Hello,

We supply field equipment to a large manufacturer of ground-survey systems, which sells it under its own name and reopens the price with us every year. It now wants a survey multirotor drone that carries a magnetometer and flies lanes 1 to 3 m above fields to find buried ordnance. Plan on 15,000 complete sets a year.

The magnetometer uses two three-axis fluxgates that we buy, each 19.8 mm in diameter and 60 mm long. The evaluation software needs their centres 1,000 mm apart. No motor may come within 250 mm of either one, and whatever holds them has to fit a case 1.2 m long. Our terrain computer, a 58 by 95 mm board, flies along. The ground upsets compasses, so the aircraft must find its heading without one.

Ready to fly with this kit, it should weigh less than 9 kg and stay up for 0.6 hours at an average of 850 W, which our field generators are sized for. Our chargers end at 52.8 V. Other users will carry up to 2.7 kg in place of the survey kit. A battery fault must not bring the aircraft down.

It works outdoors, to IP45. It lands on ground that slopes up to 5 degrees, and must stand a landing on one side at twice its greatest flying weight. One person packs it down by hand, without tools.

Factory cost should stay under 4,800 dollars a set, with at most 500 of that for structure and covers. Expect us to ask for 3% less each year, so hand work and special finishes will hurt. Processes and suppliers are yours to choose.

## Design

**1. What has to be lifted**

The mass budget is 3.60 kg for the aircraft, 2.70 for two packs, 0.88 for the magnetometer and 0.25 for the terrain computer, brackets and outside cables: 7.43 kg. With 2.7 kg in place of the survey kit it is 7.43 - 1.13 + 2.7 = 9.0 kg, or 22 N a rotor. I ask for twice that, 44 N, for climb and gusts. The landing case is 2 x 9.0 x 9.81 = 177 N on one skid.

**2. Four rotors, hung under the arms**

Six rotors would survive a lost motor, but the brief doesn't ask for that, and two more arms, motors and controllers work against the price. So there are four, with 533 mm propellers. The closest hubs are 598 mm apart, which leaves 65 mm between blade tips; 610 mm propellers would overlap. At 457 mm the ideal hover power rises by 17%, and the flight time is lost.

The motors hang below the arms, so the aerials on the pods see clear sky. Two satellite aerials on the rear pods, about 640 mm apart, give heading without a compass.

The motors drive directly. At 9.0 kg each needs 0.67 N m against 0.8 rated. At 44 N and 4,300 rpm it needs 1.33 against a peak of 1.35, which is thin: a bench run must show it before release, or the motor must grow.

**3. Blades that fold but don't overload their pins**

A blade of about 32 g centred 112 mm out pulls 0.032 x 0.112 x 450² = 726 N. A pin held only in the hub would take that as a cantilever. Each 5 mm shoulder therefore lies in reamed holes at both ends, in a 4 mm hub and a 2 mm strap. With blade lift added, the strap takes an estimated 600 N on 5 x 1.7 mm, or 70 MPa against a yield of 276; fatigue is still to be worked out.

**4. Arms that lock by hand**

Each arm is a straight carbon tube, 25 by 23 mm. Where it leaves its hinge spigot, full thrust bends it with 44 x 0.246 = 10.8 N m, or 25 MPa on 435 mm³.

A toggle latch is quicker, but it needs adjusting as it wears. I use an aluminium sleeve whose cone wedges the two hinge halves together and takes up wear. It runs back 11 mm on an M28 x 2 thread, so each arm costs five and a half turns. The rear hinge pins lean 25 degrees, so with the aircraft carried 30 degrees aslant a folded arm asks up to 0.6 x 9.81 x 0.25 x sin 55 = 1.2 N m; the coiled hinge pin should grip with about 1.4, still to be tested.

**5. One moulded frame instead of plates and clamps**

Carbon plates with machined clamps need many screws and much hand work. Cast magnesium needs a protective finish in rain. At 15,000 a year and this price, the frame is glass-filled nylon, moulded round four aluminium hinge roots and two leg sockets. The metal gives the hinges their faces and the leg sockets their threads. Full thrust presses a root's spigot into the plastic with about 1.5 MPa at most.

**6. The sensors ride across the legs**

A magnetometer on a cord hangs further from the motors, but it swings and snags at 1 m. A 22 mm carbon tube clamped across both legs fixes its position, and its 20 mm bore takes the fluxgates. The clamp screws near it are titanium and brass.

The legs splay 25 degrees. Each 20 by 18 mm strut carries 177 N x 0.093 m = 16.4 N m where its plug ends, or about 61 MPa. A hand-turned collar holds each leg in its socket.

**7. Two packs on one spine**

One large pack is cheaper but is a single fault. Two 12-cell packs slide forward on rails either side of a hollow spine, and one bar locks both. Hover takes 850 / 44.8 = 19 A, and either pack gives 40 A. Deck, spine, rails and avionics bulkhead are one moulding.

**8. Rain out, heat out**

- The deck's foam seal is squeezed from 2 to 1.4 mm, and the port hood and logger are sealed the same way.
- The outer vents and drains of body and boxes are 0.9 mm slits, which stop a 1 mm wire.
- The 12 W processor has a heat sink and a fan, which draws through a filter in the nose.
- Each speed controller lies on its die-cast motor mount, in the propeller's draught.
- The inertial module sits on gel dampers at about 28 Hz (1,200 N/m under 38 g), below the rotors' 47 Hz in hover.

**9. Cables that fold and unplug**

Each arm's wires lie in two loose turns inside the tube, which give the length the fold takes. They are tied inside the frame and held by a grommet at the pod. The magnetometer's data lead ends in an M8 plug, and the terrain computer's two supply and data plugs pull off.

**How the pieces are made**

- Injection moulding: glass-filled nylon for structure, PC-ABS for covers and cases, ASA for the nose, radomes and computer box. Draft is mostly 0.6 to 1 degree. Colour is in the plastic, so none is painted.
- Forging, then machining: hinge roots and ends.
- Turning: sleeves, leg sockets and plugs, motor bases, rotor caps and rings; shafts are also hardened and ground.
- Die casting: motor mounts, with mostly 2 degrees of draft outside and 3.5 in the cores, machined at the motor's face and the tube's seat.
- Stamping: propeller hubs and straps, with reamed pivot holes.
- Others: die-cut foam seals, pressed rubber skid caps and bung, a sawn extruded heat sink, laser-cut lamp lenses, reflowed circuit boards.
- Bought: carbon tubes cut to length and drilled, bearings, stators and magnets, cells, cameras, aerials, fluxgates.

**Assembly and service**

1. Mould the frame round its metal parts; fit belly cover, gimbal bracket and lower boards.
2. Build motors and arms, pin the arms to the frame, pull the wires, seal the motors' lead slots and close the pods.
3. Fit deck seal, battery bay, avionics, nose and roof.
4. Fit legs, brackets, sensor tube, logger and computer, then the outside cables and port hood.
5. Fit propellers, packs and battery lock.

For transport, pull the packs, unplug the magnetometer, undo four thumb screws and lift it off. Then pull the computer's plugs and unscrew the legs. Rear arms fold before front arms. Blades are changed with the propeller off the motor, so that no pivot nut is left in the bell.

**Check against the brief**

- 15,000 a year: the processes suit it; the time for bonding, wiring and assembly is to be tested.
- Under 9 kg with the kit: expected to be met, at 7.43 kg budgeted and nearer 8.2 kg by adding up the pieces; still to be weighed.
- 2.7 kg payload: missed from the nose. With the load centred under the frame the motors need 0.67 N m against 0.8. If the heavier sum holds, take-off is 9.8 kg and hover 0.73 N m. Hung from the forks, 174 mm ahead, the load shifts the balance about 48 mm, and the front motors need 0.73 x (1 + 48/298) = 0.85 N m. It needs a mount under the frame's middle.
- 0.6 hours: missed with a reserve. Two packs hold 2 x 44.8 x 5.935 = 532 Wh, which is 0.63 h to empty, or 0.53 h with 15% kept back. At 980 W, the heavier case below, it is 0.54 h even to empty. For 850 W the packs must hold 0.6 x 850 / 0.85 = 600 Wh without growing heavier, which takes denser, dearer cells that still give 40 A a pack.
- 850 W: missed as drawn. Shafts take 4 x 0.56 x 293 = 657 W; at 80% efficiency, still to be tested, plus 25 W of electronics, that is about 850 at 7.43 kg, but nearer 980 at the 8.2 kg that the pieces add up to. That extra 0.8 kg must come out of the aircraft's own pieces, whose strength then has to be worked out again.
- 52.8 V: met with 12 cells x 4.4 V, for which the cells must be rated.
- Battery fault: met for hover, about 28 A of a pack's 40 even at 9.8 kg. One pack can't feed full thrust, about 64 A. When a pack drops out, the flight controller must therefore hold the draw to 40 A at once, which costs climb; whether the other pack bears the peak until then is to be tested.
- Fluxgates 1,000 mm apart: met, each centre 35 mm inside the end of a 1,070 mm tube. Case of 1.2 m: met, 1,074 mm over the end caps.
- 250 mm from motors: met in flight, about 285 mm at the nearest. Magnetic noise is to be tested.
- Terrain computer: met, in its own box on the right leg, 72 by 105 mm inside. Flying at 1 to 3 m, with a radar altimeter: to be tested.
- Heading without a compass: to be tested.
- IP45: missed at the motors, which are open and rely on varnish. Their lead slots would let water into the pods, so silicone sealant must fill them round the leads; the boards there are coated too. The body is to be spray tested. Closed motors would be heavier and run hotter, so I ask the buyer whether open, varnished ones will do.
- 5 degree slope: met; a sensor end touches first at about 7 degrees.
- One-sided landing: struts hold when the skid lands flat, with 66 MPa at 9.8 kg against 300 or more for carbon tube laid lengthwise; a landing on a skid's end, and the frame bosses, plugs' slotted ends, tees and collars, are to be tested.
- No tools: every joint that opens for packing is turned or pulled by hand, though the sleeves are slow; whether fingers can turn the bracket's small thumb screws against their locking patches is to be tested.
- Cost: not costed. The 4,800 dollars a set, the 500 for structure and covers and the 3% less each year all need suppliers' prices before release. The moulded frame, straight bought tubes and unpainted plastics serve it.

The model that follows doesn't yet have the lighter pieces, the fuller packs, the payload mount under the middle, the lead slots' sealant or the 40 A limit. All hold up its release, as does the buyer's answer on the motors.

design.py (build123d, millimetres) builds the pieces and their assembly, and ends with product, the parts list, where each made piece names the folder of its shop programs. Its other words: bodies: what moves as one, the first standing still; joins: how the copies of a body hold; joints: a tree, each at 0 in the pose drawn; stops: copies that meet at the end of a range; followers: pushed along until they touch; order: each copy with the way it comes from, and how far; show: about six seconds of the product at work; yearly: how many are made in a year; spec: the ratings, loads, sizes and flows of such a product; drives: what moves each axis; tools: tool points with their payload; balances: it walks, flies, swims or balances; harnesses: wires and cables with their ends, holds and runs, cut to length; tolerances: datums, sizes and fits that matter, by piece. Part 1 of 4:

FILE: design.py
"""Folding survey quadcopter with a two-sensor fluxgate magnetometer. x forward, y to the left, z up."""
import math

from build123d import *


CUT, KEEP = Mode.SUBTRACT, Mode.INTERSECT
SIDES = (1, -1)  # left, right


def both(*spots):
    """Each (x, y) on the left and on the right."""
    return [(x, s * y) for x, y in spots for s in SIDES]


# ---- Fits and fasteners
# Every screw that goes into metal is fitted with threadlocker. Seams without a gasket, and lenses and sockets in their windows, are bedded in neutral-curing silicone sealant.
BOND = 0.2  # glue gap on a diameter
M3_CLEAR, M3_WIDE, M3_INSERT, INSERT_L = 3.4, 3.6, 4, 5
SMALL_CLEAR, SMALL_PILOT, SMALL_BOSS = 2.5, 1.8, 5.5  # 2.2 thread-forming screw
LARGE_PILOT, LARGE_BOSS = 2.3, 7.5  # 2.9 thread-forming screw
CLOCK_D, CLOCK_L = 3, 4  # the dowel that clocks a bonded tube
PLUNGER_D, PLUNGER_HOLE, PLUNGER_L, BALL_D, BALL_STROKE, BALL_OUT = 5, 5.1, 6, 4, 1, 0.9  # smooth ball plunger, bonded in; BALL_OUT: in its notch
FOAM_W, FOAM_T, FOAM_GAP = 3.1, 2, 1.4  # foam gaskets: width, and thickness free and squeezed
GROMMET_HOLE, SOCKET_HOLE = 8, 8.2  # the second is for M8 panel sockets
SLIT = 0.9  # vents and drains keep out a 1 mm wire
DRAFT, DEEP_DRAFT, SHUT_OFF = 1, 0.6, 3  # degrees: usual; on deep walls, ribs and bores; where steel shuts on steel
RIB_T, SPRUE_D, BAY_SPRUE_AT, GATE_ROOM = 1.3, 6, (-8, 0), 0.6  # a recess of GATE_ROOM clears the stub of a neighbour's gate
# Inside corners of mouldings that are drawn sharp get a radius of 0.5 when the steel's edges are dressed
CAST_DRAFT, CORE_DRAFT = 2, 3.5  # die casting, outside and inside

# ---- Rotor layout
FRONT_HUB, REAR_HUB = (299, 358), (-297, 310)
FRONT_HEADING, REAR_HEADING = 54, 130
FRONT_ARM, REAR_ARM = 314, 271  # hinge face to motor axis
FRONT_TILT, REAR_TILT = -6, 25  # the front arms fold down, the rear arms up over them
ARM_Z, ARM_D, TUBE_WALL = 269, 25, 1
LEAN = 4  # the motors lean in at the top
FOLD = 120

# ---- Arm hinge: x along the arm from the butt faces, the arm folds toward +y
HINGE_D, HINGE_BORE, THROAT_D, HEAD_L = 32, 16, 14, 12
ROOT_D, ROOT_BORE_D, ROOT_L, ROOT_FLAT, ROOT_FLAT_XS = 25, 19, 63, 11.5, (-40, -28)  # the frame is moulded round the spigot, and keys on its two flats
PIN_D, PIN_Y, KNUCKLE_R, BUSH_D = 5, 17, 6, 7
FORK_W, LUG_W, LUG_L, LUG_PLAY = 24, 12, 7, 0.05  # LUG_PLAY: on each side
PIN_GRIP = 0.03  # the hole of a dowel or bush is reamed this much under size
CHEEK_Y, CUTTER_R = 8.5, 2.2
TONGUE_Y, TONGUE_L, CONE_X, CONE_D, CONE_FLAT = -8, 18, 8, 30, 14.5
THREAD_D, THREAD_P, THREAD_X, NECK_D = 28, 2, 22, 25
TUBE_X, SPIGOT_L, CLOCK_X = 40, 28, 47
SLEEVE_D, SLEEVE_L, SLEEVE_TRAVEL, SLEEVE_THREAD_END = 39, 43, 11, 43
FLUTES, FLUTE_D, FLUTE_R = 8, 8, 22.6
CLICKS, CLICK_D, CLICK_X, CLICK_Y = 12, 5, 13, 15  # the sleeve's detent grooves, and the face of their plunger
STOP_R, STOP_RAMP, FORK_SLOPE = 6.3, 1.5, FOLD - 90  # folded, the lug's back lies flat on the fork's sloping floor
FORK_SLOT = (-8.7, 17, -LUG_W / 2 - LUG_PLAY, LUG_W / 2 + LUG_PLAY, 2.7)

# ---- Pod: z along the motor axis from its mounting face, x outward
TUBE_H, TUBE_END = 23, -16
BARREL_X, BARREL_D, BARREL_FLAT, BARREL_GROOVES, GROOVE_W, GROOVE_D = -40, 31, 15, (-36.5, -28.5), 3, 30.2
BACK_X, WALL_X = -22.8, -14
RIVET_X, RIVET_D, RIVET_HOLE, RIVET_GRIP = -31, 3.2, 3.3, 3.7
POD_X0, POD_X1, POD_W, POD_H, POD_WALL, POD_FLOOR, POD_PLAY = -24, 36.5, 39, 42, 1.5, 3, 0.2
POD_SCREW_XS, POD_SCREW_Z, POD_TAP, POD_SEAT = (-16.3, 18), 6.3, 5.2, POD_W / 2 - POD_WALL - POD_PLAY
TOWER_X, NECK_OD, NECK_BORE, DISH_Z = 20.5, 31, 27.6, 52
RADOME_D, RADOME_TOP_D, RADOME_H = 54, 42, 41
POST = [(28, 4, 35.9, 15), (44, 6, 35.6, 14), (54, 9, 35, 12), (117, 17.5, 33.5, 8), (119, 19, 32, 6.5)]  # z, x0, x1, half width
DIPOLE_X, DIPOLE_Z, DIPOLE_L = 25.5, 54, 60
LAMP_X, LAMP_Z0, LAMP_Z1, LAMP_W = 37.2, 16, 43, 12
BEZEL_X, LAMP_FOOT_X, LAMP_FOOT_Z = 33, 27, 13.6
ESC_X0, ESC_X1, ESC_W, ESC_R, ESC_Z, ESC_HOLES = -13.5, 33, 33, 11.5, 10.5, both((3, 13.5))
BED_Z, LAND_X, LAND_Y, COOLED, COOL_PAD_T = 9.7, 6, 10.5, (-13, 0, -7, 7), 1  # the bed that cools the bridge, and the lands that carry the board
BOARD_T = 1.6

# ---- Motor: 6009 outrunner, 24 slots, 28 poles, on two 688 bearings
MOTOR_D, RING_ID, RING_TOP, RING_END = 67, 64.4, -5.5, -24
BASE_T, PILOT_D, PILOT_H = 5, 20, 1.5
STATOR_D, STATOR_H, STATOR_TOP, STATOR_BORE, SLOTS, POLES, AIR_GAP = 60, 9, -9.5, 20, 24, 28, 0.3
BEARING_D, SHAFT_D, BEARING_W, BEARING_RACE, LOW_BEARING = 16, 8, 5, 10.6, -22
CAP_TOP, CAP_FACE, CAP_BOSS_D, NOSE_D, COLLAR_D = -23, -28, 14, 6, 10.5
SHIM_T, CLIP_D, CLIP_T, SHAFT_TOP, SHAFT_END = 0.4, 6, 0.7, 4.5, -44.5
MOTOR_PCD, HUB_SCREWS = 30, both((0, 15))
MOTOR_SCREWS = [(s * MOTOR_PCD / 8 ** 0.5, t * MOTOR_PCD / 8 ** 0.5) for s in SIDES for t in SIDES]
PHASE_X, PHASE_PITCH, PHASE_SLOT, PHASE_PLUG_X = 16.5, 3.5, (15, 6.6), 5.6  # the slot passes an MR30 plug
VENT_ANGLES, VENT_D, VENT_R = (60, 120, 240, 300), 8, 25
VENTS = [(VENT_R * math.cos(math.radians(a)), VENT_R * math.sin(math.radians(a))) for a in VENT_ANGLES]

# ---- Propeller: 533 x 254 (21 x 10 inch), folding
PIVOT_R, PIVOT_D, PIVOT_L, EYE_D, EYE_T, WASHER_T = 23, 5, 15, 18, 8.5, 0.5
HUB_T, STRAP_T, STRAP_W = 4, 2, 13
# Each pivot is in double shear: its shoulder, 5 f7, lies in 5 H7 holes of strap and hub, and its nut is tightened on the shoulder's end with 0.8 N m
PIVOT_SHANK, PIVOT_MOUTH, SHOULDER_THREAD_L = PIVOT_D - 0.02, 5.6, 4
PIVOT_HOLES = [(s * PIVOT_R, 0) for s in SIDES]
TRAP_AF, TRAP_H, TRAP_R, NUT_ROOM = 7.3, 1, 0.8, 10  # the ISO 4032 M4 nuts lie in pockets of the hub, and stand up into two of the rotor cap's vents
HUB_Z, NUT_Z = CAP_FACE - HUB_T, CAP_FACE - TRAP_H
STRAP_Z = NUT_Z - PIVOT_L
BLADE_Z = HUB_Z - WASHER_T - EYE_T / 2
BLADE_LAND, CAMBER, ROOT_GROOVES = 0.8, 0.03, (-1.8, 2.8)
BLADE = [(23, 7.5, 15, 0, 7.2, -0.4), (33, 10.2, 24, 6, 6.6, 0.6), (44, 13.4, 33, 16, 5.7, 1.7), (57, 16.7, 43, 23.5, 4.9, 2.6),
         (72, 19.2, 50, 25, 4.3, 3.2), (90, 20, 52, 22.7, 3.9, 3.6), (110, 19.5, 50.4, 19.8, 3.6, 3.9), (132, 18.2, 47, 17, 3.2, 4.2),
         (156, 16.3, 42.8, 14.5, 2.9, 4.5), (180, 14.1, 38.2, 12.6, 2.5, 4.8), (204, 11.7, 33.3, 11.2, 2.2, 5.3), (226, 9.1, 28.2, 10.2, 1.9, 5.8),
         (244, 6.2, 23, 9.5, 1.6, 6.1), (257, 2.2, 16.8, 9, 1.4, 6.2),
         (266, -4, 8, 8.5, 1.1, 5.8)]  # radius, leading edge's y, chord, twist, thickness, leading edge's z
BLADE_LAG, BLADE_LEAD = 115, 110  # a blade folds until it meets a hub screw

# ---- Body
PLAN = [(-128, 34, 8), (-76, 78, 8), (-40, 54, 20), (36, 54, 20), (66, 78, 8), (124, 36, 8)]  # left half: x, y, corner radius
BELLY_Z, FRAME_Z, FLOOR_Z, DECK_Z, DECK_TOP = 240, 249, 251.5, 286, 288.5
FRAME_WALL, COVER_WALL = 3, 2
DECK_SCREWS = both((-8, 58.5), (8, 58.5), (-116, 25), (-52, 53), (49, 54.5), (113, 26))  # the first four are over the leg bosses
FRAME_RIB, CORNER_R, FLOOR_RIBS, SPRUE_AT = 2.4, 1.2, [(79, 256), (-77, 256), (-12, 253.5), (2, 253.5)], (10, -8)  # floor ribs: x, top
RIM_Z = DECK_Z - FOAM_GAP
BELLY_SCREWS, BRACKET_SCREWS, BRACKET_T = both((-106, 30), (-5, 40)), both((70, 19), (106, 19)), 5
FLOOR_BOSSES = [(BELLY_SCREWS, FLOOR_Z + 2.5), (BRACKET_SCREWS, FLOOR_Z + 5)]  # places, top
DRAINS, BELLY_DRAINS = both((-55, 10), (-5, 28), (40, 10)), both((-62, 28), (20, 28), (80, 36))
TIE_X, TIE_DROP = -80, 5  # bridge for each arm's cable tie
BULKHEAD_X, BULKHEAD_T, SPINE_W = 25, 3, 18
NOSE_X = BULKHEAD_X + BULKHEAD_T
FIELD_Y, COAMING_Z, STOP_Y, CELL_X = 48, 292.5, 20, -96.5  # the bulkhead's square faces for avionics and packs; the spine's cell for the lock switch
NOSE = [(DECK_TOP, 63, 123, 35), (318, 67, 131, 37), (358, 65, 128, 37), (378, 51, 123, 36)]  # z, half width behind, front x, half width there
NOSE_SCREW_X, NOSE_SCREW_Y, NOSE_SCREW_ZS, FLANGE_Y = 35, 66, (310, 354), 60
DUCT_S, DUCT_WALL, DUCT_DRAIN_X, VENT_Z, INLET_Z, VENT_PITCH, FILTER_X, FILTER_T = 38.4, 1.3, 114, 297, 320, 2, 94, 10  # the fan's inlet duct
ROOF_Z, ROOF_SEAM, ROOF_TOP, ROOF_CREST, ROOF_Y = 378, 389, 403, 407, 52
ROOF = [(-122, 40, 382, 401, 5), (-118, 45, 379, 406, 7), (-106, ROOF_Y, ROOF_Z, ROOF_CREST, 7), (-82, ROOF_Y, ROOF_Z, ROOF_TOP, 7), (60, ROOF_Y, ROOF_Z, ROOF_TOP, 7),
        (88, ROOF_Y, ROOF_Z, 401, 7), (116, 49, 360, 399, 7), (132, 47, 364, 398, 7), (137, 42, 371, 395, 5)]  # x, half width, underside, top, edge radius
ROOF_SCREWS, LID_SCREWS = [(-88, 0), (-58, 0), *both((32, 30))], both((-95, 38), (100, 36))
LID_RIBS = both((-86, 1), (-62, 1))  # x, side
HOOD_X0, HOOD_X1, HOOD_Y0, HOOD_Y1, HOOD_H, HOOD_SCREWS = -6, 34, -34, 2, 14, [(14, -38), (14, 6)]
CLIP_XS, CLIP_Z0, CLIP_Z1, CLIP_SCREW_X, CLIP_SCREW_Z, CLIP_DEPTH, CLIP_GRIP, CABLE_D = (41, 46, 51), 377, 409, 35, 386, 5, 0.3, 3.2
PORT_YS, PORT_Z, PORT_HOLE = (-22, -10.5, -20), 410, 6  # the hood's grommets: supply and data ahead, altimeter behind
BEACON, LOW_BEACON, KEY = (-22, 12), (-5, 12), (52, 14)
CROSSBAR_X0, CROSSBAR_X1, CROSSBAR_Y, FORK_ROOT, FORK_EYE, FORK_ACROSS = 128, 144, 41, (136, 34, 242), (174, 69, 201), (13, -3, 9)
PRONG_ROOT, PRONG_TIP, PRONG_FROM, PRONG_TO, DAMPER_EYE, DAMPER_HOLE = 5.5, 4.6, 1.6, 7.6, 22, 8  # diameters; distances from the fork's axis
TANG_W, TANG_T, TANG_FROM, TANG_TO, FORK_BOSS, FORK_BOSS_H = 8.6, 5.6, -3, 8, 7, 3.5
RADAR_L, RADAR_W, RADAR_T, RADAR_BRIM = 76, 42, 7, 5

# ---- Packs and their lock
PACK_L, PACK_W, PACK_H, PACK_BEVEL, PACK_CAP, PACK_Y, PACK_Z = 141, 66, 87, 7, 8, 42.5, 332.5
PACK_REAR, PACK_SEAM, PACK_WALL = BULKHEAD_X - PACK_L, PACK_CAP - PACK_L, 1.8
RAIL_ROOT, RAIL_TIP, RAIL_H, RAIL_LIP, RAIL_L, RAIL_PLAY = 10, 16, 4.5, 1.8, 129, 0.3  # dovetail, at its narrow rear end
RUNNER_X, RUNNER_Y = -106, 46
BLADE_PLUG, PLUG_PLAY, SOCKET_SCREW = (24, 10), 0.3, 13
DETENT_R, DETENT_LAND = 22, 0.3
LOCK_T, PEG_R, PEG_D, PEG_H, PEG_FROM, PEG_TO = 7.5, 6.6, 2.5, 3, 240, 300

# ---- Electronics
POWER_X0, POWER_X1, POWER_EAR_X, POWER_Y, POWER_EAR_Y, POWER_Z, POWER_HOLES = -38, 24, 53, 48, 32, 256, both((-33, 43), (18, 44))
FLIGHT_X, FLIGHT_Z, FLIGHT_SIZE, FLIGHT_HOLES = 33, 332, (48, 60), both((20, 26), (-20, 26))
CORE_X, CORE_SIZE, CORE_T, CORE_HOLES = 56, (68, 60), 8, both((30, 26), (-30, 26))
SINK_L, SINK_W, SINK_BASE, SINK_H, SINK_HOLES = 48, 56, 3, 12, both((0, 24))
FAN_S, FAN_T, FAN_HOLES = 40, 10, [(16, 16), (-16, -16)]
ROOF_BOARD_X0, ROOF_BOARD_X1, ROOF_BOARD_Y, ROOF_BOARD_Z, ROOF_BOARD_HOLES = -50, 70, 25, 383, both((-46, 21), (66, 21))
BAR_S, BAR_LENS, BAR_REACH, SHORT_BASE, LONG_BASE, BAR_SINK, BAR_SCREW = 10, 8, 5, 62, 122, 1.5, 14
LOW_BAR_SCREWS = [(s * BAR_SCREW, 0) for s in SIDES]
CAMERA_X, CAMERA_Z, CAMERA_SCREWS = 130, 377, both((118, 11))
RTK_X, RTK_Z = -107, 255
RTK_SCREWS = both((RTK_X, 15))
IMU_X, IMU_S, IMU_H, DAMPER_H, DAMPERS = 100, 26, 14, 6, both((91, 9), (109, 9))
LINK_NETS = ["+24V", "+5V", "BEACON", "GND", "GND", "GND", "PWM1", "PWM2", "PWM3", "PWM4", "TLM", "RTK_TX", "RTK_RX", "VSENSE"]
ROOF_NETS = ["+24V", "GND", "GND", "KEY", "LOCK", "BEACON", "PORT_TX", "PORT_RX", "ALT_TX", "ALT_RX"]
FLUXGATE_NETS = [["+5V", "GND", f"BX{n}", f"BY{n}", f"BZ{n}"] for n in (1, 2)]

# ---- Legs: z up the strut from the skid's axis
SKID_Y, SKID_D, SKID_L, FOOT_D, FOOT_L, FOOT_END = 188, 16, 320, 25, 22, 4
SPLAY, STRUT_D, STRUT_FROM, STRUT_TO = 25, 20, 13, 241
TEE_L, TEE_H = 54, 42
TEE_CORE_D, TEE_CORES = 3.2, [(s * 12.7, 11.3) for s in SIDES]  # pins core out the flare
PLUG_D, PLUG_FLANGE, PLUG_SEAT, PLUG_TOP, KEY_Z, KEY_D, KEY_L = 17, 24, 246, 283, 267, 4, 28  # the key enters before the collar's thread can
KEY_MOUTH, KEY_FLARE, STRUT_PIN_Z, STRUT_NOTCH = 9, 6, 230, 4
SOCKET_D, SOCKET_THREAD, BOSS_FROM, SOCKET_FLOOR, SOCKET_TOP, BOSS_TO, LEG_BOSS_D = 25, 257, 263, 285, 287.5, 291, 33
LEG_COLLAR_FROM, LEG_COLLAR_THREAD, LEG_COLLAR_TO = 235, 244, 260
LEG_TRAVEL = PLUG_TOP - PLUG_SEAT + 1

# ---- Magnetometer and terrain computer
SENSOR_X, SENSOR_Z, SENSOR_D, SENSOR_L, SENSOR_BASE = 42, 57, 22, 1070, 1000
SENSOR_TRAVEL, CAP_TRAVEL, RELEASE_TRAVEL, RELEASE_P = 45, 60, 66, 0.5  # until tube, cap and thumb screws are clear of each other
END_CAP_D, END_CAP_L, END_CAP_FLOOR, OUTLET_Y = 28, 28, 2, 28
PROBE_L, PROBE_FLAT, PROBE_SEAT, PROBE_SCREW = 60, 6.5, 2.5, 12
LOGGER_W, LOGGER_L, LOGGER_R, LOGGER_Z, LOGGER_SEAM, LOGGER_TOP = 128, 230, 20, 78, 115, 121
LOGGER_SCREW_XS, LOGGER_SCREW_Y, LOGGER_BOSS_Z, LOGGER_SCREW_Z = (SENSOR_X - 53, SENSOR_X + 53), 104, 110, 105  # driven from below
LOGGER_SCREWS = both(*((x, LOGGER_SCREW_Y) for x in LOGGER_SCREW_XS)) + [(x, 0) for x in LOGGER_SCREW_XS]  # in the corners, and halfway along each long side
LOG_BOARD, LOG_BOARD_SIZE, LOG_BOARD_HOLES = (68, -52, 86), (70, 84), both((31, 38), (-31, 38))
LOG_USB_Y, LOG_CARD_Y, LOG_KEY_Y, LOG_PACK = -22, -6, 13, (SENSOR_X, 50)
BUNG_Y, BUNG_L, BUNG_W = -14, 32, 12  # one opening for a USB-C plug and the microSD card
SERIAL_MOUTH, SERIAL_THREAD_L, SERIAL_BACK, SERIAL_END = 9, 6, -11, 33  # from the logger's wall: the socket's mouth and solder cups, and the plug's end
FLUXGATE_BORES = both((0, 1.4))  # in their leads' grommet
SADDLE_Y, BRACKET_Y = 56, SKID_Y - (SENSOR_Z - FOOT_D / 2) * math.tan(math.radians(SPLAY))
WRAP_WIDTHS, WRAP_FROM, WRAP_T = (13, 50), 45, 1.4  # hook-and-loop straps, left and right
WRAP_R, WRAP_STEP, WRAP_SHIFT, WRAP_TAIL, WRAP_LAP = STRUT_D / 2 - 0.1, WRAP_T + 0.1, 0.4, 3, 80  # drawn tight, with the end lapped
BRACKET_W, BRACKET_H, CRADLE_T, CRADLE_X, BRIDGE_T, LIP_CORE_D, LIP_CORE_Z = 24, 39, 4, 4.6, 2.7, 3, 16
SEAT_PEG_D, SEAT_PEG_H, SEAT_PEG_HOLE = 3.7, 2.5, 4
CLAMP_L, CLAMP_WALL, CLAMP_GAP, CLAMP_EAR, CLAMP_OFF, CLAMP_GRIP = 28, 3.5, 0.5, 4, 4.5, 0.08
BOX_W, BOX_FROM, BOX_TO, BOX_BACK, BOX_SEAM, BOX_FACE, BOX_CLAMPS = 76, 116, 225, -14, -43, -46, (152, 205)
BOX_SCREWS, BOX_PLUGS, BOX_MID, BOX_LEAD = [(s * 33, z) for z in (121, 220) for s in SIDES], (-20, 12), -30, 146
BOX_LAMPS, BOX_PORT_Y, BOX_PORTS = [(-28, 142), (28, 129)], -26.5, [(147, 15), (163, 9)]  # ports in the rear side: middle, length
COMPUTER_SCREWS, COMPUTER_SOCKET_X = [(-26, 132), (26, 208)], 10  # the data lead's jacket ends between this socket and its grommet


# ---- Places
LENGTHWISE, CROSSWISE = Plane.YZ.location, Plane.XZ.location  # frames for outlines in y and z, drawn along x; and in x and z, drawn along -y


def spot(place, x=0.0, y=0.0, z=0.0):
    return [round(v, 3) for v in (place * Pos(x, y, z)).position]


def way(place, x=0.0, y=0.0, z=0.0):
    return [round(v, 6) for v in (place * Pos(x, y, z)).position - place.position]


def facing(at, z_dir, x_dir=None):
    return Plane(at, x_dir=x_dir, z_dir=z_dir).location


class Arm:
    """One arm's frames. spin: 1 is anticlockwise from above; azimuth: where its blades point."""

    def __init__(self, n, front, side, spin, azimuth):
        self.n, self.front, self.side, self.spin = n, front, side, spin
        self.name = ("front " if front else "rear ") + ("left" if side > 0 else "right")
        (x, y), heading, length, tilt = (FRONT_HUB, FRONT_HEADING, FRONT_ARM, FRONT_TILT) if front else (REAR_HUB, REAR_HEADING, REAR_ARM, REAR_TILT)
        self.length = length
        self.axis = Pos(x, side * y, ARM_Z) * Rot(0, 0, side * heading) * Pos(-length - (TUBE_H - BLADE_Z) * math.sin(math.radians(LEAN)), 0, 0)
        self.hinge = self.axis * Rot(tilt if (side > 0) == front else 180 - tilt, 0, 0)
        self.pod = self.axis * Pos(length, 0, 0) * Rot(0, -LEAN, 0) * Pos(0, 0, -TUBE_H)
        self.rotor = self.pod * Rot(0, 0, azimuth - side * heading)
        self.click = self.hinge * facing((CLICK_X, CLICK_Y, 0), (0, 1, 0))
        self.pivots = [self.rotor * Rot(0, 0, turn) * Pos(PIVOT_R, 0, 0) for turn in (0, 180)]


ARMS = [Arm(1, True, 1, -1, 8), Arm(2, True, -1, 1, -112), Arm(3, False, 1, 1, 138), Arm(4, False, -1, -1, 162)]
FRONT, REAR = ARMS[:2], ARMS[2:]
PIVOTS = [p for a in ARMS for p in a.pivots]
TUBE_IN_POD = Pos(0, 0, TUBE_H) * Rot(0, LEAN, 0)
LEGS = [Pos(0, s * SKID_Y, FOOT_D / 2) * Rot(s * SPLAY, 0, 0) for s in SIDES]
PACKS = [Pos(BULKHEAD_X, s * PACK_Y, PACK_Z) * Rot(90 - 90 * s, 0, 0) for s in SIDES]
LOCK = facing((PACK_REAR, 0, PACK_Z), (-1, 0, 0), (0, -1, 0))
LOCK_CLICKS = [LOCK * facing((s * DETENT_R, 0, WASHER_T), (0, 0, -1)) for s in (-1, 1)]
FLIGHT, CORE, SINK, FAN = (facing((x, 0, FLIGHT_Z), (1, 0, 0), (0, 1, 0)) for x in (FLIGHT_X, CORE_X, CORE_X + CORE_T, CORE_X + CORE_T + SINK_H))
SIDE_BARS = [facing((14, s * (ROOF_Y - BAR_REACH), ROOF_SEAM), (0, s, 0), (-s, 0, 0)) for s in SIDES]
END_BARS = [facing((x - s * BAR_REACH, 0, ROOF_SEAM), (s, 0, 0), (0, s, 0)) for x, s in ((ROOF[-1][0], 1), (ROOF[0][0], -1))]
TOP_BAR = facing((-73, 0, ROOF_TOP - BAR_REACH), (0, 0, 1), (0, -1, 0))
LOW_BAR = facing((-88, 0, BELLY_Z + BAR_REACH), (0, 0, -1), (0, 1, 0))
RIM_BARS = [(p, LONG_BASE) for p in SIDE_BARS] + [(p, SHORT_BASE) for p in END_BARS]
BAR_SCREWS = ([p * Pos(s * (base / 2 - BAR_S), BAR_S / 2 - BAR_SINK, -BAR_S / 2) * Rot(-90, 0, 0) for p, base in RIM_BARS for s in SIDES]
              + [p * Pos(s * BAR_SCREW, 0, -BAR_SINK) for p in (TOP_BAR, LOW_BAR) for s in SIDES])
FORK_L = math.dist(FORK_ROOT, FORK_EYE)
FORK_AXIS = (Vector(FORK_EYE) - Vector(FORK_ROOT)) / FORK_L
FORK_SIDE = Vector(FORK_ACROSS) - FORK_AXIS * FORK_AXIS.dot(Vector(FORK_ACROSS))
OUTRIGGERS = [facing(*((x, s * y, z) for x, y, z in (FORK_ROOT, FORK_AXIS, FORK_SIDE))) for s in SIDES]  # z runs from the root to the eye, and the prongs spread along x
FORK_BOSSES = [(s * (PRONG_TO - 0.7), FORK_L - FORK_BOSS) for s in SIDES]
RADAR = Pos(204, -42, 216) * Rot(0, -10, 0)  # the middle of its top rear edge
RADAR_FOOT = OUTRIGGERS[1] * facing((FORK_BOSSES[0][0], FORK_BOSS_H, FORK_BOSSES[0][1]), (0, 1, 0), (1, 0, 0))
# A clamp's x runs along its tube, and its cap lies toward +z.
TUBE_CLAMPS = [facing((SENSOR_X, s * y, SENSOR_Z), toward, (0, 1, 0)) for y, toward in ((BRACKET_Y, (1, 0, 0)), (SADDLE_Y, (0, 0, -1))) for s in SIDES]
BOX_SADDLES = [facing((0, 0, z), (0, 1, 0), (0, 0, 1)) for z in BOX_CLAMPS[::-1]]
STRUT_CLAMPS = [LEGS[1] * p for p in BOX_SADDLES]
CLAMP_BOLTS = [p * Pos(0, s * (d / 2 + CLAMP_OFF), 0) for places, d in ((TUBE_CLAMPS, SENSOR_D), (STRUT_CLAMPS, STRUT_D)) for p in places for s in SIDES]
LOGGER_FRONT = Pos(SENSOR_X + LOGGER_W / 2, 0, LOGGER_SEAM) * Rot(0, DEEP_DRAFT, 0) * Pos(0, 0, -LOGGER_SEAM) * LENGTHWISE  # the drafted walls' outer faces
LOGGER_END = Pos(0, -LOGGER_L / 2, LOGGER_SEAM) * Rot(DEEP_DRAFT, 0, 0) * Pos(0, 0, -LOGGER_SEAM) * CROSSWISE
FLUXGATE_PORT, SERIAL_PORT, AERIAL_PORT = facing((70, -4, LOGGER_Z), (0, 0, -1), (-1, 0, 0)), LOGGER_END * Pos(52, 95), Pos(SENSOR_X, 100, LOGGER_TOP)
COMPUTER_PORT = LEGS[1] * facing((BOX_W / 2, BOX_MID, BOX_LEAD), (1, 0, 0))
PORTS = [facing((x - 0.5 * s, y, PORT_Z), (s, 0, 0)) for y, (x, s) in zip(PORT_YS, ((HOOD_X1, 1), (HOOD_X1, 1), (HOOD_X0, -1)))]
PROBES = [facing((SENSOR_X, s * SENSOR_L / 2, SENSOR_Z), (0, s, 0), (0, 0, -1)) for s in SIDES]  # z = 0 is the tube's end, x points down


# ---- Sketches and features that many pieces share
def outline(points, plane=Plane.XY):
    """A polygon; a third number rounds that corner."""
    with BuildSketch(plane) as sketch:
        with BuildLine():
            Polyline(*[p[:2] for p in points], close=True)
        make_face()
        for x, y, r in (p for p in points if len(p) > 2 and p[2] > 0):
            fillet(sketch.vertices().sort_by_distance((x, y, 0))[0], r)
    return sketch.sketch


def panel(u0, u1, v0, v1, r=0.0, plane=Plane.XY):
    return outline([(u0, v0, r), (u1, v0, r), (u1, v1, r), (u0, v1, r)], plane)


def level(z):
    return Plane.XY.offset(z)


def pad(sketch, height, direction=(0, 0, 1), mode=Mode.ADD):
    extrude(sketch, height, dir=direction, mode=mode)


def block(x0, x1, y0, y1, z0, z1, r=0.0, mode=Mode.ADD, at=Location()):
    pad(panel(x0, x1, y0, y1, r, Plane(at * Pos(0, 0, z0))), z1 - z0, way(at, z=1), mode)


def rod(d, start, end, mode=Mode.ADD, at=Location()):
    run = Vector(*end) - Vector(*start)
    with Locations(at * facing(tuple(start), run)):
        Cylinder(d / 2, run.length, align=(Align.CENTER, Align.CENTER, Align.MIN), mode=mode)


def posts(d, spots, z0, z1, mode=Mode.ADD, at=Location()):
    with Locations(*[at * Pos(x, y, (z0 + z1) / 2) for x, y in spots]):
        Cylinder(d / 2, abs(z1 - z0), mode=mode)


def holes(d, spots, z0, z1, at=Location()):
    posts(d, spots, z0, z1, CUT, at)


def turned(profile, axis=Axis.Z, mode=Mode.ADD, at=Location()):
    """Revolves a profile of (diameter, place along the axis)."""
    points = [(h, d / 2) if axis == Axis.X else (d / 2, h) for d, h in profile]
    revolve(outline(points, Plane(at * Plane.XZ.location)), axis.located(at), mode=mode)


CENTRE = [(0, 0)]


def inset(points, by):
    """A clockwise polygon of (x, y, radius), drawn in on all sides."""
    result = []
    for a, b, c in zip(points[-1:] + points, points, points[1:] + points[:1]):
        u, v = (Vector(*b[:2]) - Vector(*a[:2])).normalized(), (Vector(*c[:2]) - Vector(*b[:2])).normalized()
        shift = Vector(u.Y + v.Y, -u.X - v.X) * (by / (1 + u.dot(v)))
        result.append((b[0] + shift.X, b[1] + shift.Y, b[2] and max(b[2] + by * math.copysign(1, u.cross(v).Z), min(b[2], 1))))
    return result


def oblong(x0, x1, y0, y1, r=0.0):
    (x0, x1), (y0, y1) = sorted((x0, x1)), sorted((y0, y1))
    return [(x0, y1, r), (x1, y1, r), (x1, y0, r), (x0, y0, r)]


def lean(height, draft=DEEP_DRAFT):
    return height * math.tan(math.radians(draft))


def draw(points, large, small, at, angle):
    """A prism that narrows from its outline at z = large to z = small."""
    with BuildPart() as prism:
        pad(outline(points), small - large)
        draft([f for f in prism.faces() if abs(f.normal_at().Z) < 0.5], Plane.XY, math.copysign(angle, small - large))
    return at * Pos(0, 0, large) * prism.part


def tapered(points, small, large, mode=Mode.ADD, at=Location(), draft=DEEP_DRAFT, true=None):
    """A drafted prism that grows from z = small to z = large. The outline holds at z = true, or else at the small end."""
    past = (large - (small if true is None else true)) * math.copysign(1, large - small)
    add(draw(inset(points, -lean(past, draft)), large, small, at, draft), mode=mode)


def parted(points, low, parting, high, mode=Mode.ADD, at=Location(), draft=DEEP_DRAFT):
    """A prism that is drafted both ways from its parting line."""
    add(draw(points, parting, low, at, draft) + draw(points, parting, high, at, draft), mode=mode)


def cones(d, spots, small, large, mode=Mode.ADD, at=Location(), draft=DEEP_DRAFT):
    """Drafted bosses or cored holes; d holds at the small end."""
    radii = (d / 2, d / 2 + lean(abs(large - small), draft))
    with Locations(*[at * Pos(x, y, (small + large) / 2) for x, y in spots]):
        Cone(*(radii if small < large else radii[::-1]), abs(large - small), mode=mode)


def mirrored(half):
    return half + [(x, -y, r) for x, y, r in half[::-1]]


def body_plan(z, by=0.0):
    return outline(inset(mirrored(PLAN), by), level(z))


def bar_windows(place, base, mode=CUT):
    """Openings for a vision bar's two lenses and its ranger."""
    posts(BAR_LENS + 0.4, [(s * base / 2, 0) for s in SIDES], 0, 8, mode, place)
    block(-8.2, 8.2, -3.2, 3.2, 0, 8, 2.2, mode, place)


def drains(spots, z0, z1):
    with Locations(*[(x, y, (z0 + z1) / 2) for x, y in spots]):
        Box(8, SLIT, z1 - z0, mode=CUT)


def lead_slot(z=0.0):
    """The way of the motor's plug through base, mount and controller."""
    with BuildSketch(level(z)) as slot:
        with Locations((PHASE_X, 0)):
            SlotOverall(*PHASE_SLOT, rotation=90)
    return slot.sketch


def insert_holes(spots, top, floor, at=Location()):
    """Tapered seats for M3 inserts, cored on to the boss's floor."""
    cones(M3_INSERT - 2 * lean(top - 1 - floor), spots, floor, top, CUT, at)


def saddle(place, d, depth):
    """The fixed half of a tube clamp, standing on a wall that lies depth behind the tube's axis."""
    half = d / 2 + CLAMP_OFF + 4
    tapered(oblong(-CLAMP_L / 2, CLAMP_L / 2, -half, half, 6), -CLAMP_GAP, -depth - 1, at=place, draft=DRAFT)
    rod(d, (-CLAMP_L, 0, 0), (CLAMP_L, 0, 0), CUT, place)
    insert_holes(both((0, d / 2 + CLAMP_OFF)), -CLAMP_GAP, -9, place)


# ---- Body
def frame_room():
    """The frame's hollow. It leaves a second wall behind each arm's boss, and ribs across the floor"""
    with BuildPart() as room:
        tapered(inset(mirrored(PLAN), FRAME_WALL), FLOOR_Z, DECK_TOP)
        for arm in ARMS:
            tapered(oblong(-ROOT_L, FRAME_RIB - ROOT_L, -70, 70), DECK_TOP + 1 - ARM_Z, FRAME_Z - ARM_Z, CUT, arm.axis, true=0)
    cells = [cell.fillet(CORNER_R, [e for e in cell.edges() if e.center().Z < RIM_Z]) for cell in room.solids()]
    with BuildPart() as room:
        add(cells)
        for x, top in FLOOR_RIBS:
            tapered(oblong(x - 1, x + 1, -53, 53) if x < 50 else oblong(x - 1, x + 1, -48, 48), top, FRAME_Z, CUT)
    return room.part


def root_spigot(past=0.0):
    with BuildPart() as spigot:
        posts(ROOT_D, CENTRE, -ROOT_L - past, -HEAD_L, at=LENGTHWISE)
        for s in SIDES:
            block(*ROOT_FLAT_XS, -ROOT_D, ROOT_D, s * ROOT_FLAT, s * ROOT_D, mode=CUT)
    return spigot.part


def socket_spigot():
    """The ends of the key pin anchor the leg's socket in the frame."""
    pin = make_dowel(KEY_D, KEY_L)
    with BuildPart() as spigot:
        turned([(0, BOSS_FROM), *SOCKET_HIGH[-2::-1], (0, SOCKET_TOP)], at=Rot(0, 0, 90))
        add(Pos(-KEY_L / 2, 0, KEY_Z) * ALONG_X * pin)
    return spigot.part


def frame_corings():
    """What is cored from below: pedestals, tie bridges, the downward vision bar's pocket and the screws' bosses"""
    with BuildPart() as pedestal:
        tapered(oblong(3 - ROOT_L, 14.3 - ROOT_L, 2.4 - HINGE_D / 2, HINGE_D / 2 - 2.4), -4, FRAME_Z - ARM_Z - 1)
        holes(HINGE_D, CENTRE, -ROOT_L, 0, LENGTHWISE)
    for arm in ARMS:
        add(arm.axis * pedestal.part, mode=CUT)
        tapered(oblong(TIE_X - 2.2, TIE_X + 2.2, -2.2, 2.2), -TIE_DROP - 2, FRAME_Z - ARM_Z - 1, CUT, arm.axis, SHUT_OFF)
    for t, s in both((1, 1), (-1, 1)):  # the corners behind the leg bosses
        tapered(oblong(t * 6.8, t * 10, s * 54.3, s * 56.5), ARM_Z + 2, FRAME_Z + 6, CUT, true=ARM_Z - 4)
    tapered(oblong(-37, 37, -5.5, 5.5, 1), -BAR_S, 0, CUT, LOW_BAR)
    holes(SMALL_PILOT, LOW_BAR_SCREWS, -BAR_S - 5.5, 0, LOW_BAR)
    cones(3.6, DECK_SCREWS[4:], DECK_Z - 9, FRAME_Z, CUT)
    for spots, top in FLOOR_BOSSES:
        holes(LARGE_PILOT, spots, BELLY_Z, top - 1.2)


def make_centre_frame():
    """Moulded round the four hinge roots and the two leg sockets."""
    room, root, socket = frame_room(), root_spigot(1), socket_spigot()
    with BuildPart() as frame:
        for s, leg in zip(SIDES, LEGS):
            parted(oblong(-13, 13, s * 52, s * 72), FRAME_Z + 1, ARM_Z, RIM_Z)
            pad(outline([(s * 63, RIM_Z), (s * 73, 277.3), (s * 73, RIM_Z)], Plane.YZ.offset(-14)), 28, (1, 0, 0), CUT)
            tapered(oblong(-10, 10, s * 50, s * 73), ARM_Z - 4, FRAME_Z, CUT)
            for t in SIDES:  # three gussets over the boss
                tapered(oblong(t * 1.3, t * 10.4, s * 63.2, s * 75), ARM_Z + 1, RIM_Z, CUT)
            block(-20, 20, -20, 20, PLUG_SEAT - 10, BOSS_FROM, mode=CUT, at=leg)
            turned([(0, BOSS_FROM), (LEG_BOSS_D, BOSS_FROM), (LEG_BOSS_D, BOSS_TO - 3), (LEG_BOSS_D - 6, BOSS_TO), (0, BOSS_TO)], at=leg * Rot(0, 0, 90 * s))
            tapered(oblong(-3.3, 3.3, s * 54, s * 61, 1), RIM_Z - 11, DECK_Z, CUT)
        parted(mirrored(PLAN), FRAME_Z, ARM_Z, RIM_Z)
        add(room, mode=CUT)
        for arm in ARMS:  # each boss stands on a pedestal
            tapered(oblong(1 - ROOT_L, 16.5 - ROOT_L, -HINGE_D / 2 - 0.3, HINGE_D / 2 + 0.3), 0, FLOOR_Z - ARM_Z - 1, at=arm.axis)
            posts(HINGE_D, CENTRE, 1.5 - ROOT_L, -HEAD_L, at=arm.axis * LENGTHWISE * Rot(0, 0, -90))
            tapered(oblong(TIE_X - 5, TIE_X + 5, -2, 2), -TIE_DROP, FLOOR_Z - ARM_Z - 1, at=arm.axis)
        pad(body_plan(RIM_Z, -0.3), FOAM_T, mode=CUT)
        add([arm.hinge * root for arm in ARMS] + [leg * socket for leg in LEGS], mode=CUT)
        tapered(oblong(-39, 39, -7.5, 7.5, 2), -BAR_S - 2, -5, at=LOW_BAR)
        cones(SMALL_BOSS, LOW_BAR_SCREWS, -BAR_S - 6.5, -BAR_S, at=LOW_BAR)
        holes(9, CENTRE, -BAR_S - 3, 0, LOW_BAR)
        cones(8, DECK_SCREWS[4:], DECK_Z, FLOOR_Z - 1)
        for x, y in DECK_SCREWS[6:10]:  # webs join these bosses to the wall
            tapered(oblong(0, 6, -2.2, 2.2), RIM_Z - 1, FLOOR_Z - 1, at=Pos(x, y) * Rot(0, 0, math.copysign(90 + math.copysign(36, x), y)))
        posts(8, DECK_SCREWS[:4], RIM_Z - 1, DECK_Z)
        insert_holes(DECK_SCREWS[:4], DECK_Z, DECK_Z - 13)
        insert_holes(DECK_SCREWS[4:], DECK_Z, DECK_Z - 7)
        for spots, top in ((POWER_HOLES, POWER_Z), (RTK_SCREWS, RTK_Z)):
            cones(SMALL_BOSS, spots, top, FLOOR_Z - 1)
            holes(SMALL_PILOT, spots, FRAME_Z + 0.9, top)
        for spots, top in FLOOR_BOSSES:
            for tip in (BELLY_Z + 5, top):
                cones(LARGE_BOSS, spots, tip, FLOOR_Z - 1)
        cones(SPRUE_D, [SPRUE_AT], BELLY_Z + 3, FLOOR_Z - 1, draft=2)  # the stub of the sprue
        posts(3, DAMPERS, FLOOR_Z - 1, FLOOR_Z + 1.5)  # pegs locate the dampers
        frame_corings()
        holes(7.6, [LOW_BEACON], FRAME_Z, FLOOR_Z)
        drains(DRAINS, FRAME_Z, FLOOR_Z)
    return frame.part


def make_belly_cover():
    with BuildPart() as cover:
        loft([body_plan(BELLY_Z, 7), body_plan(BELLY_Z + 4, 2), body_plan(FRAME_Z - 1.5), body_plan(FRAME_Z)], ruled=True)
        loft([body_plan(BELLY_Z + 1.8, 7.5), body_plan(BELLY_Z + 4.8, 3.6), body_plan(FRAME_Z, 1.8)], ruled=True, mode=CUT)
        tapered(oblong(-72, 114, -RIB_T / 2, RIB_T / 2), BELLY_Z + 5, BELLY_Z + 1)  # ribs
        for x in (-50, 45):
            tapered(oblong(x - RIB_T / 2, x + RIB_T / 2, -50, 50), BELLY_Z + 5, BELLY_Z + 1)
        cones(9.5, BELLY_SCREWS, BELLY_Z + 5, BELLY_Z + 1)
        cones(LARGE_BOSS, BRACKET_SCREWS, BELLY_Z + 5, BELLY_Z + 1)
        holes(M3_CLEAR, BELLY_SCREWS + BRACKET_SCREWS, BELLY_Z, FRAME_Z)
        holes(6.4, BELLY_SCREWS, BELLY_Z, BELLY_Z + 2.5)
        bar_windows(LOW_BAR, SHORT_BASE)
        holes(10.2, [LOW_BEACON], BELLY_Z, FRAME_Z)
        drains(BELLY_DRAINS, BELLY_Z, BELLY_Z + 2)
    return cover.part


def gasket(edge, width, thickness):
    with BuildPart() as seal:
        pad(outline(edge), thickness)
        pad(outline(inset(edge, width)), thickness, mode=CUT)
    return seal.part


def make_deck_gasket():
    return gasket(mirrored(PLAN), FRAME_WALL, FOAM_T)


def bulkhead_front(z):
    return NOSE_X + lean(ROOF_Z - z)


def nose_plan(row, by=0.0, past=0.0):
    z, half, front, tip = row
    return outline(inset(mirrored([(bulkhead_front(z) - past - by, half + lean(past, DRAFT), 0), (56, half - lean(56 - NOSE_X, DRAFT), 30), (front, tip, 10)]), by), level(z))


def nose_room(wall=COVER_WALL, mode=Mode.ADD):
    loft([nose_plan(row, wall, 2) for row in NOSE], ruled=True, mode=mode)

def dovetail(foot):
    """The section of a pack's rail at the pack's seam, standing toward +y on a face at y = foot. Rail and groove widen toward the bulkhead, and close up as the pack comes home."""
    buried = RAIL_ROOT / 2 - (RAIL_TIP - RAIL_ROOT) / 2 / RAIL_H / 4
    return mirrored([(foot - 0.25, buried, 0), (foot + RAIL_H, RAIL_TIP / 2, 0)])


def pack_rail():
    seam = BULKHEAD_X + PACK_SEAM
    with BuildPart() as rail:
        tapered(dovetail(SPINE_W / 2), BULKHEAD_X - RAIL_L, BULKHEAD_X + 1, at=LENGTHWISE, true=seam)
        hollow = mirrored([(SPINE_W / 2 + 0.3, RAIL_ROOT / 2 - RAIL_LIP, 0), (SPINE_W / 2 + 2 * RAIL_H, RAIL_TIP - RAIL_ROOT / 2 - RAIL_LIP, 0)])
        tapered(hollow, BULKHEAD_X + 1, BULKHEAD_X - RAIL_L, CUT, LENGTHWISE, true=seam)
    return rail.part


def nose_bosses():
    with BuildPart() as bosses:
        for s in SIDES:
            cones(SMALL_BOSS, [(NOSE_SCREW_X, z) for z in NOSE_SCREW_ZS], s * NOSE_SCREW_Y, s * (FLANGE_Y - 1), at=CROSSWISE)
        nose_room(mode=KEEP)
    return bosses.part


HATCH = mirrored([(NOSE_X + 2, 49, 3), (66, 49, 10), (106, 22, 6)])


def spine_core(mode=CUT):
    """The spine is cored from below; a web carries the lock's boss, and above it lies the cell of the lock switch."""
    half = SPINE_W / 2 - 2.6
    with BuildPart() as hollow:
        tapered(mirrored([(CELL_X + 2.6, half, 2), (BULKHEAD_X - 1, half + lean(BULKHEAD_X - CELL_X), 2)]), ROOF_Z - 2.5, DECK_Z)
        fillet(hollow.edges().group_by(Axis.Z)[-1], CORNER_R)
        tapered(oblong(PACK_REAR + 2.7, CELL_X + 6, 0.2 - half, half - 0.2, 1), PACK_Z - 1, DECK_Z)
    add(hollow.part, mode=mode)


def make_battery_bay():
    """Deck, hollow spine with the pack rails, and the bulkhead that carries the avionics."""
    wall, seam, rail, bosses = facing((NOSE_X, 0, FLIGHT_Z), (1, 0, 0), (0, 1, 0)), BULKHEAD_X + PACK_SEAM, pack_rail(), nose_bosses()
    edge = [(NOSE[0][1], DECK_Z)] + [(half, z) for z, half, _, _ in NOSE]
    sockets = [(s * PACK_Y, PACK_Z - FLIGHT_Z + t * SOCKET_SCREW) for s in SIDES for t in SIDES]
    with BuildPart() as bay:
        pad(outline(edge + [(-y, z) for y, z in edge[::-1]], Plane.YZ.offset(BULKHEAD_X)), 2 * BULKHEAD_T, (1, 0, 0))
        side = [(BULKHEAD_X, DECK_Z), (BULKHEAD_X + lean(ROOF_Z - DECK_Z), ROOF_Z), (NOSE_X, ROOF_Z), (bulkhead_front(DECK_TOP), DECK_TOP), (bulkhead_front(DECK_TOP), DECK_Z)]
        pad(outline(side, Plane.XZ.offset(70)), 140, (0, 1, 0), KEEP)
        pad(body_plan(DECK_Z), DECK_TOP - DECK_Z)
        block(-13, 13, -64, 64, DECK_Z, DECK_TOP, 5)  # ears over the leg bosses
        pad(nose_plan(NOSE[0]), DECK_TOP - DECK_Z, (0, 0, -1))
        lip = nose_plan(NOSE[0], COVER_WALL + 0.3) - nose_plan(NOSE[0], COVER_WALL + 1.8)  # locates the nose, and is broken for the scuppers
        pad(lip - [panel(x0, x1, -70, 70, plane=level(DECK_TOP)) for x0, x1 in ((0, 54), (74, 82))], 2)
        tapered(inset(HATCH, -1.8), COAMING_Z, DECK_Z + 1)  # coaming against rain from the vents
        tapered(HATCH, COAMING_Z, DECK_Z, CUT)
        block(NOSE_X, NOSE_X + 2, -FIELD_Y, FIELD_Y, COAMING_Z, ROOF_Z, mode=CUT)
        for s in SIDES:  # the pack sockets' windows and seats
            block(BULKHEAD_X, NOSE_X, s * PACK_Y - 13, s * PACK_Y + 13, PACK_Z - 6, PACK_Z + 6, mode=CUT)
            block(NOSE_X, NOSE_X + 2, s * PACK_Y - 15, s * PACK_Y + 15, PACK_Z - 8.5, ROOF_Z, mode=CUT)
        block(NOSE[0][2] - COVER_WALL, NOSE[0][2] + 2, -4, 4, DECK_TOP - GATE_ROOM, DECK_TOP, mode=CUT)
        block(BULKHEAD_X, BULKHEAD_X + 2, -STOP_Y, STOP_Y, DECK_TOP, ROOF_Z)
        pad(outline(mirrored([(x, SPINE_W / 2 + lean(x - seam), 0) for x in (PACK_REAR, BULKHEAD_X)]), level(DECK_TOP)), ROOF_Z - DECK_TOP)
        with Locations(*[Pos(0, 0, PACK_Z) * Rot(turn, 0, 0) for turn in (0, 180)]):
            add(rail)
        for start, y, width in ((PLAN[0][0] + 1, 0, 2 * STOP_Y), (RUNNER_X, RUNNER_Y, 3), (RUNNER_X, -RUNNER_Y, 3)):  # runners carry the pack level with its socket
            ramp = [(start, DECK_TOP), *((x, PACK_Z - PACK_H / 2 + lean(x - seam)) for x in (start + 5, BULKHEAD_X + 1)), (BULKHEAD_X + 1, DECK_TOP)]
            pad(outline(ramp, Plane.XZ.offset(width / 2 - y)), width, (0, 1, 0))
        spine_core()
        tapered(oblong(PACK_REAR + 2.5, CELL_X, 2.5 - SPINE_W / 2, SPINE_W / 2 - 2.5, 1), PACK_Z + 1, ROOF_Z, CUT)
        for x in (-8, 2):  # struts between the leg bosses, which go on up the spine
            for half, top in ((50.7, DECK_Z + 1), (SPINE_W / 2, ROOF_Z - 1)):
                tapered(oblong(x - 0.8, x + 0.8, -half, half), DECK_Z - 5, top)
        cones(8, ROOF_SCREWS[:2], ROOF_Z - 9, ROOF_Z - 1)
        for x, y in ROOF_SCREWS[2:]:
            tapered(oblong(y - 4, y + 4, ROOF_Z - 9, ROOF_Z + 2, 2), x + 4, NOSE_X - 1, at=LENGTHWISE)
        block(0, 50, -50, 50, ROOF_Z, ROOF_Z + 5, mode=CUT)
        holes(M3_INSERT, ROOF_SCREWS, ROOF_Z - 7, ROOF_Z)
        add(bosses)
        for s in SIDES:
            tapered(oblong(NOSE_X - 1, NOSE_SCREW_X + 3.5, s * (FLANGE_Y - 1.6), s * FLANGE_Y), NOSE_SCREW_ZS[1] + 4, DECK_Z + 1)
            holes(SMALL_PILOT, [(NOSE_SCREW_X, z) for z in NOSE_SCREW_ZS], s * (5 - FLANGE_Y), -s * NOSE_SCREW_Y, CROSSWISE)
        cones(SMALL_BOSS, FLIGHT_HOLES, FLIGHT_X - NOSE_X, -1, at=wall)
        holes(SMALL_PILOT, FLIGHT_HOLES, -0.8, FLIGHT_X - NOSE_X, wall)
        cones(LARGE_BOSS - 1, CORE_HOLES, CORE_X - NOSE_X, -1, at=wall)
        holes(LARGE_PILOT, CORE_HOLES, CORE_X - NOSE_X - 11, CORE_X - NOSE_X, wall)
        cones(LARGE_BOSS, sockets, 6, -1, at=wall)
        holes(LARGE_PILOT, sockets, -1.1, 6, wall)
        for s in SIDES:  # open, the lock's balls rest in these recesses
            block(-SPINE_W, SPINE_W, s * (DETENT_R - 5), s * (DETENT_R + 3), -0.9, 0, mode=CUT, at=LOCK)
        posts(9, CENTRE, -9, -1, at=LOCK)
        holes(5, CENTRE, -7, 0, LOCK)
        with BuildSketch(Plane(LOCK)):  # the lock's stop
            SlotArc(Edge.make_circle(PEG_R, start_angle=PEG_FROM, end_angle=PEG_TO), PEG_D)
        extrude(amount=PEG_H)
        with Locations(*[(x, y, DECK_TOP) for x, y in DECK_SCREWS]):
            CounterSinkHole(M3_WIDE / 2, 3.36, 3, 90)
    return bay.part


def inlet_duct(wall=0.0):
    """Leads from the inlet slits through the filter to the fan's face"""
    half, ends = DUCT_S / 2 + wall, (spot(FAN, z=FAN_T + 0.5)[0], 140)
    with BuildPart() as duct:
        tapered(oblong(-half, half, FLIGHT_Z - half, FLIGHT_Z + half, 1 + wall), *(ends if wall else ends[::-1]), at=LENGTHWISE, true=ends[0])
    return duct.part


def make_nose_cover():
    brow = [(x, z0) for x, _, z0, _, _ in ROOF[-4:-1]]
    duct, air = inlet_duct(DUCT_WALL), inlet_duct()
    with BuildPart() as nose:
        add(duct)
        add(air, mode=CUT)
        nose_room(COVER_WALL / 2, KEEP)
        holes(3, [(DUCT_DRAIN_X, 0)], VENT_Z, FLIGHT_Z)  # rain drops out ahead of the filter
        with BuildPart():
            loft([nose_plan(row) for row in NOSE], ruled=True)
            nose_room(mode=CUT)
        pad(outline(brow + [(140, 364), (140, 380), (brow[0][0], 380)], Plane.XZ.offset(70)), 140, (0, 1, 0), CUT)
        for s in SIDES:
            for z in NOSE_SCREW_ZS:
                screw = facing((NOSE_SCREW_X, s * NOSE_SCREW_Y, z), (0, s, 0))
                posts(7, CENTRE, -1.4, 0, at=screw)
                holes(SMALL_CLEAR, CENTRE, -4, 0, screw)
                holes(5, CENTRE, 0, 3, screw)
        with Locations(*[(x, y, VENT_Z + k * VENT_PITCH + SLIT / 2) for x, y in both((77, 50), (102, 50)) for k in range(4)]):  # air outlets
            Box(22, 40, SLIT, mode=CUT)
        with Locations(*[(x, y, INLET_Z + k * VENT_PITCH + SLIT / 2) for x, y in both((125, 9.5)) for k in range(10)]):  # air inlets
            Box(20, 17, SLIT, mode=CUT)
        block(74, 82, -70, 70, DECK_TOP, DECK_TOP + SLIT, mode=CUT)  # scuppers
    return nose.part


def roof_half(side, wall=0.0, mode=Mode.ADD):
    """The roof's body above (1) or below (-1) its seam, or the room inside a wall. Sides and ends lean in from the seam."""
    sections = []
    for k, (x, half, z0, z1, r) in enumerate(ROOF):
        end, deep, past = {0: 1, len(ROOF) - 1: -1}.get(k, 0), (z1 - ROOF_SEAM if side > 0 else ROOF_SEAM - z0) - wall, wall / 2
        rim, crown = half - wall + lean(past, DRAFT), half - wall - lean(deep, DRAFT)
        plane = Plane(Pos(x + end * wall, 0, ROOF_SEAM) * Rot(0, end * side * DRAFT, 0) * LENGTHWISE)
        sections.append(outline([(-rim, -side * past), (-crown, side * deep, r - wall), (crown, side * deep, r - wall), (rim, -side * past)], plane))
    loft(sections, ruled=True, mode=mode)


def roof_shell(side):
    with BuildPart() as shell:
        for place, base in RIM_BARS:
            for s in SIDES:  # a hood round each lens
                turned([(0, 2), (17, 2), (13, BAR_REACH + 1.5), (0, BAR_REACH + 1.7)], at=place * Pos(s * base / 2, 0, 0) * Rot(0, 0, -90 * side))
        split(bisect_by=level(ROOF_SEAM), keep=Keep.TOP if side > 0 else Keep.BOTTOM)
        roof_half(side)
        roof_half(side, COVER_WALL, CUT)
        for place, base in RIM_BARS + [(TOP_BAR, SHORT_BASE)]:
            bar_windows(place, base)
    return shell.part


def make_roof_tray():
    floor, shell = ROOF_Z + 1, roof_shell(-1)
    with BuildPart() as tray:
        cones(8, LID_SCREWS, ROOF_SEAM, 360)
        cones(SMALL_BOSS, ROOF_BOARD_HOLES, ROOF_BOARD_Z, floor - 1)
        cones(SMALL_BOSS, CAMERA_SCREWS, CAMERA_Z - 6, 360)
        feet = [spot(p, z=BAR_SINK - BAR_S) for p in BAR_SCREWS[:-2]]
        for x, y, z in feet:
            cones(SMALL_BOSS, [(x, y)], z, 360)
        tapered(oblong(CLIP_SCREW_X - 2.5, CLIP_SCREW_X + 2.5, -ROOF_Y, 4.8 - ROOF_Y), ROOF_SEAM - 0.5, ROOF_Z)
        roof_half(-1, COVER_WALL / 2, KEEP)
        add(shell)
        for x, y, z in feet:
            holes(SMALL_PILOT, [(x, y)], z - 5.1, z)
        insert_holes(LID_SCREWS[:2], ROOF_SEAM, ROOF_Z + COVER_WALL)
        insert_holes(LID_SCREWS[2:], ROOF_SEAM, ROOF_Z - 5)
        holes(SMALL_PILOT, ROOF_BOARD_HOLES, ROOF_Z - 1, ROOF_BOARD_Z)
        holes(SMALL_PILOT, CAMERA_SCREWS, CAMERA_Z - 12, CAMERA_Z)
        holes(M3_CLEAR, ROOF_SCREWS, ROOF_Z, ROOF_SEAM)
        holes(8, [(-100, 0)], ROOF_Z, ROOF_SEAM)  # lock switch lead
        holes(SPRUE_D + 3, [BAY_SPRUE_AT], ROOF_Z, ROOF_Z + GATE_ROOM)
        tapered(oblong(74, 108, -24, 24, 5), 360, ROOF_SEAM, CUT)  # cable way into the nose
        rod(BAR_LENS + 0.4, (CAMERA_X, 0, CAMERA_Z), (140, 0, CAMERA_Z), CUT)
        rod(SMALL_PILOT, (CLIP_SCREW_X, 5 - ROOF_Y, CLIP_SCREW_Z), (CLIP_SCREW_X, -ROOF_Y, CLIP_SCREW_Z), CUT)
    return tray.part


HOOD = oblong(HOOD_X0, HOOD_X1, HOOD_Y0, HOOD_Y1, 6)


def make_roof_lid():
    shell = roof_shell(1)
    with BuildPart() as lid:
        cones(9.5, LID_SCREWS, ROOF_SEAM, ROOF_CREST)
        cones(SMALL_BOSS, HOOD_SCREWS, ROOF_TOP - 6.5, ROOF_TOP)
        for x, s in LID_RIBS:  # ribs with tongues locate the lid in the tray
            tapered(oblong(x - 0.6, x + 0.6, s * (ROOF_Y - 5), s * ROOF_Y), ROOF_SEAM, ROOF_CREST)
        roof_half(1, COVER_WALL / 2, KEEP)
        add(shell)
        for x, s in LID_RIBS:
            block(x - 0.6, x + 0.6, s * (ROOF_Y - 5), s * (ROOF_Y - COVER_WALL - 0.2), ROOF_SEAM - 2.5, ROOF_SEAM)
        holes(M3_CLEAR, LID_SCREWS, ROOF_SEAM, ROOF_TOP)
        cones(6.4, LID_SCREWS, ROOF_SEAM + 3, ROOF_CREST, CUT)
        holes(SMALL_PILOT, HOOD_SCREWS, ROOF_TOP - 5.5, ROOF_TOP)
        holes(10.2, [BEACON, KEY], ROOF_SEAM, ROOF_TOP)
        for by, z, mode in ((3.1, ROOF_TOP - 1, Mode.ADD), (4.3, ROOF_SEAM, CUT)):
            tapered(inset(HOOD, by), ROOF_TOP + 1.5, z, mode)
    return lid.part


def hood_plan(z, by=0.0):
    return outline(inset(HOOD, by), level(z))


def make_port_hood():
    """Its three cables are threaded through before their housings go on, and it slides down them onto its gasket."""
    top = ROOF_TOP + HOOD_H
    with BuildPart() as hood:
        loft([hood_plan(z, by) for z, by in ((ROOF_TOP + FOAM_GAP, 0), (top - 2, 1), (top, 3))], ruled=True)
        block(HOOD_SCREWS[0][0] - 4, HOOD_SCREWS[0][0] + 4, HOOD_Y0 - 7.5, HOOD_Y1 + 7.5, ROOF_TOP, ROOF_TOP + FOAM_GAP + 2.6, 3)
        tapered(inset(HOOD, 2.6), top - 2, ROOF_TOP, CUT)
        pad(hood_plan(ROOF_TOP, -0.2), FOAM_GAP, mode=CUT)
        for place in PORTS:
            posts(9.4, CENTRE, -1, 0, at=place)
            holes(9.4, CENTRE, 0, 2, place)
            holes(PORT_HOLE, CENTRE, -3, 0, place)
        holes(SMALL_CLEAR, HOOD_SCREWS, ROOF_TOP, top)
        holes(4.6, HOOD_SCREWS, ROOF_TOP + 2, top)
    return hood.part


def make_hood_gasket():
    return gasket(inset(HOOD, -0.1), FOAM_W, FOAM_T)
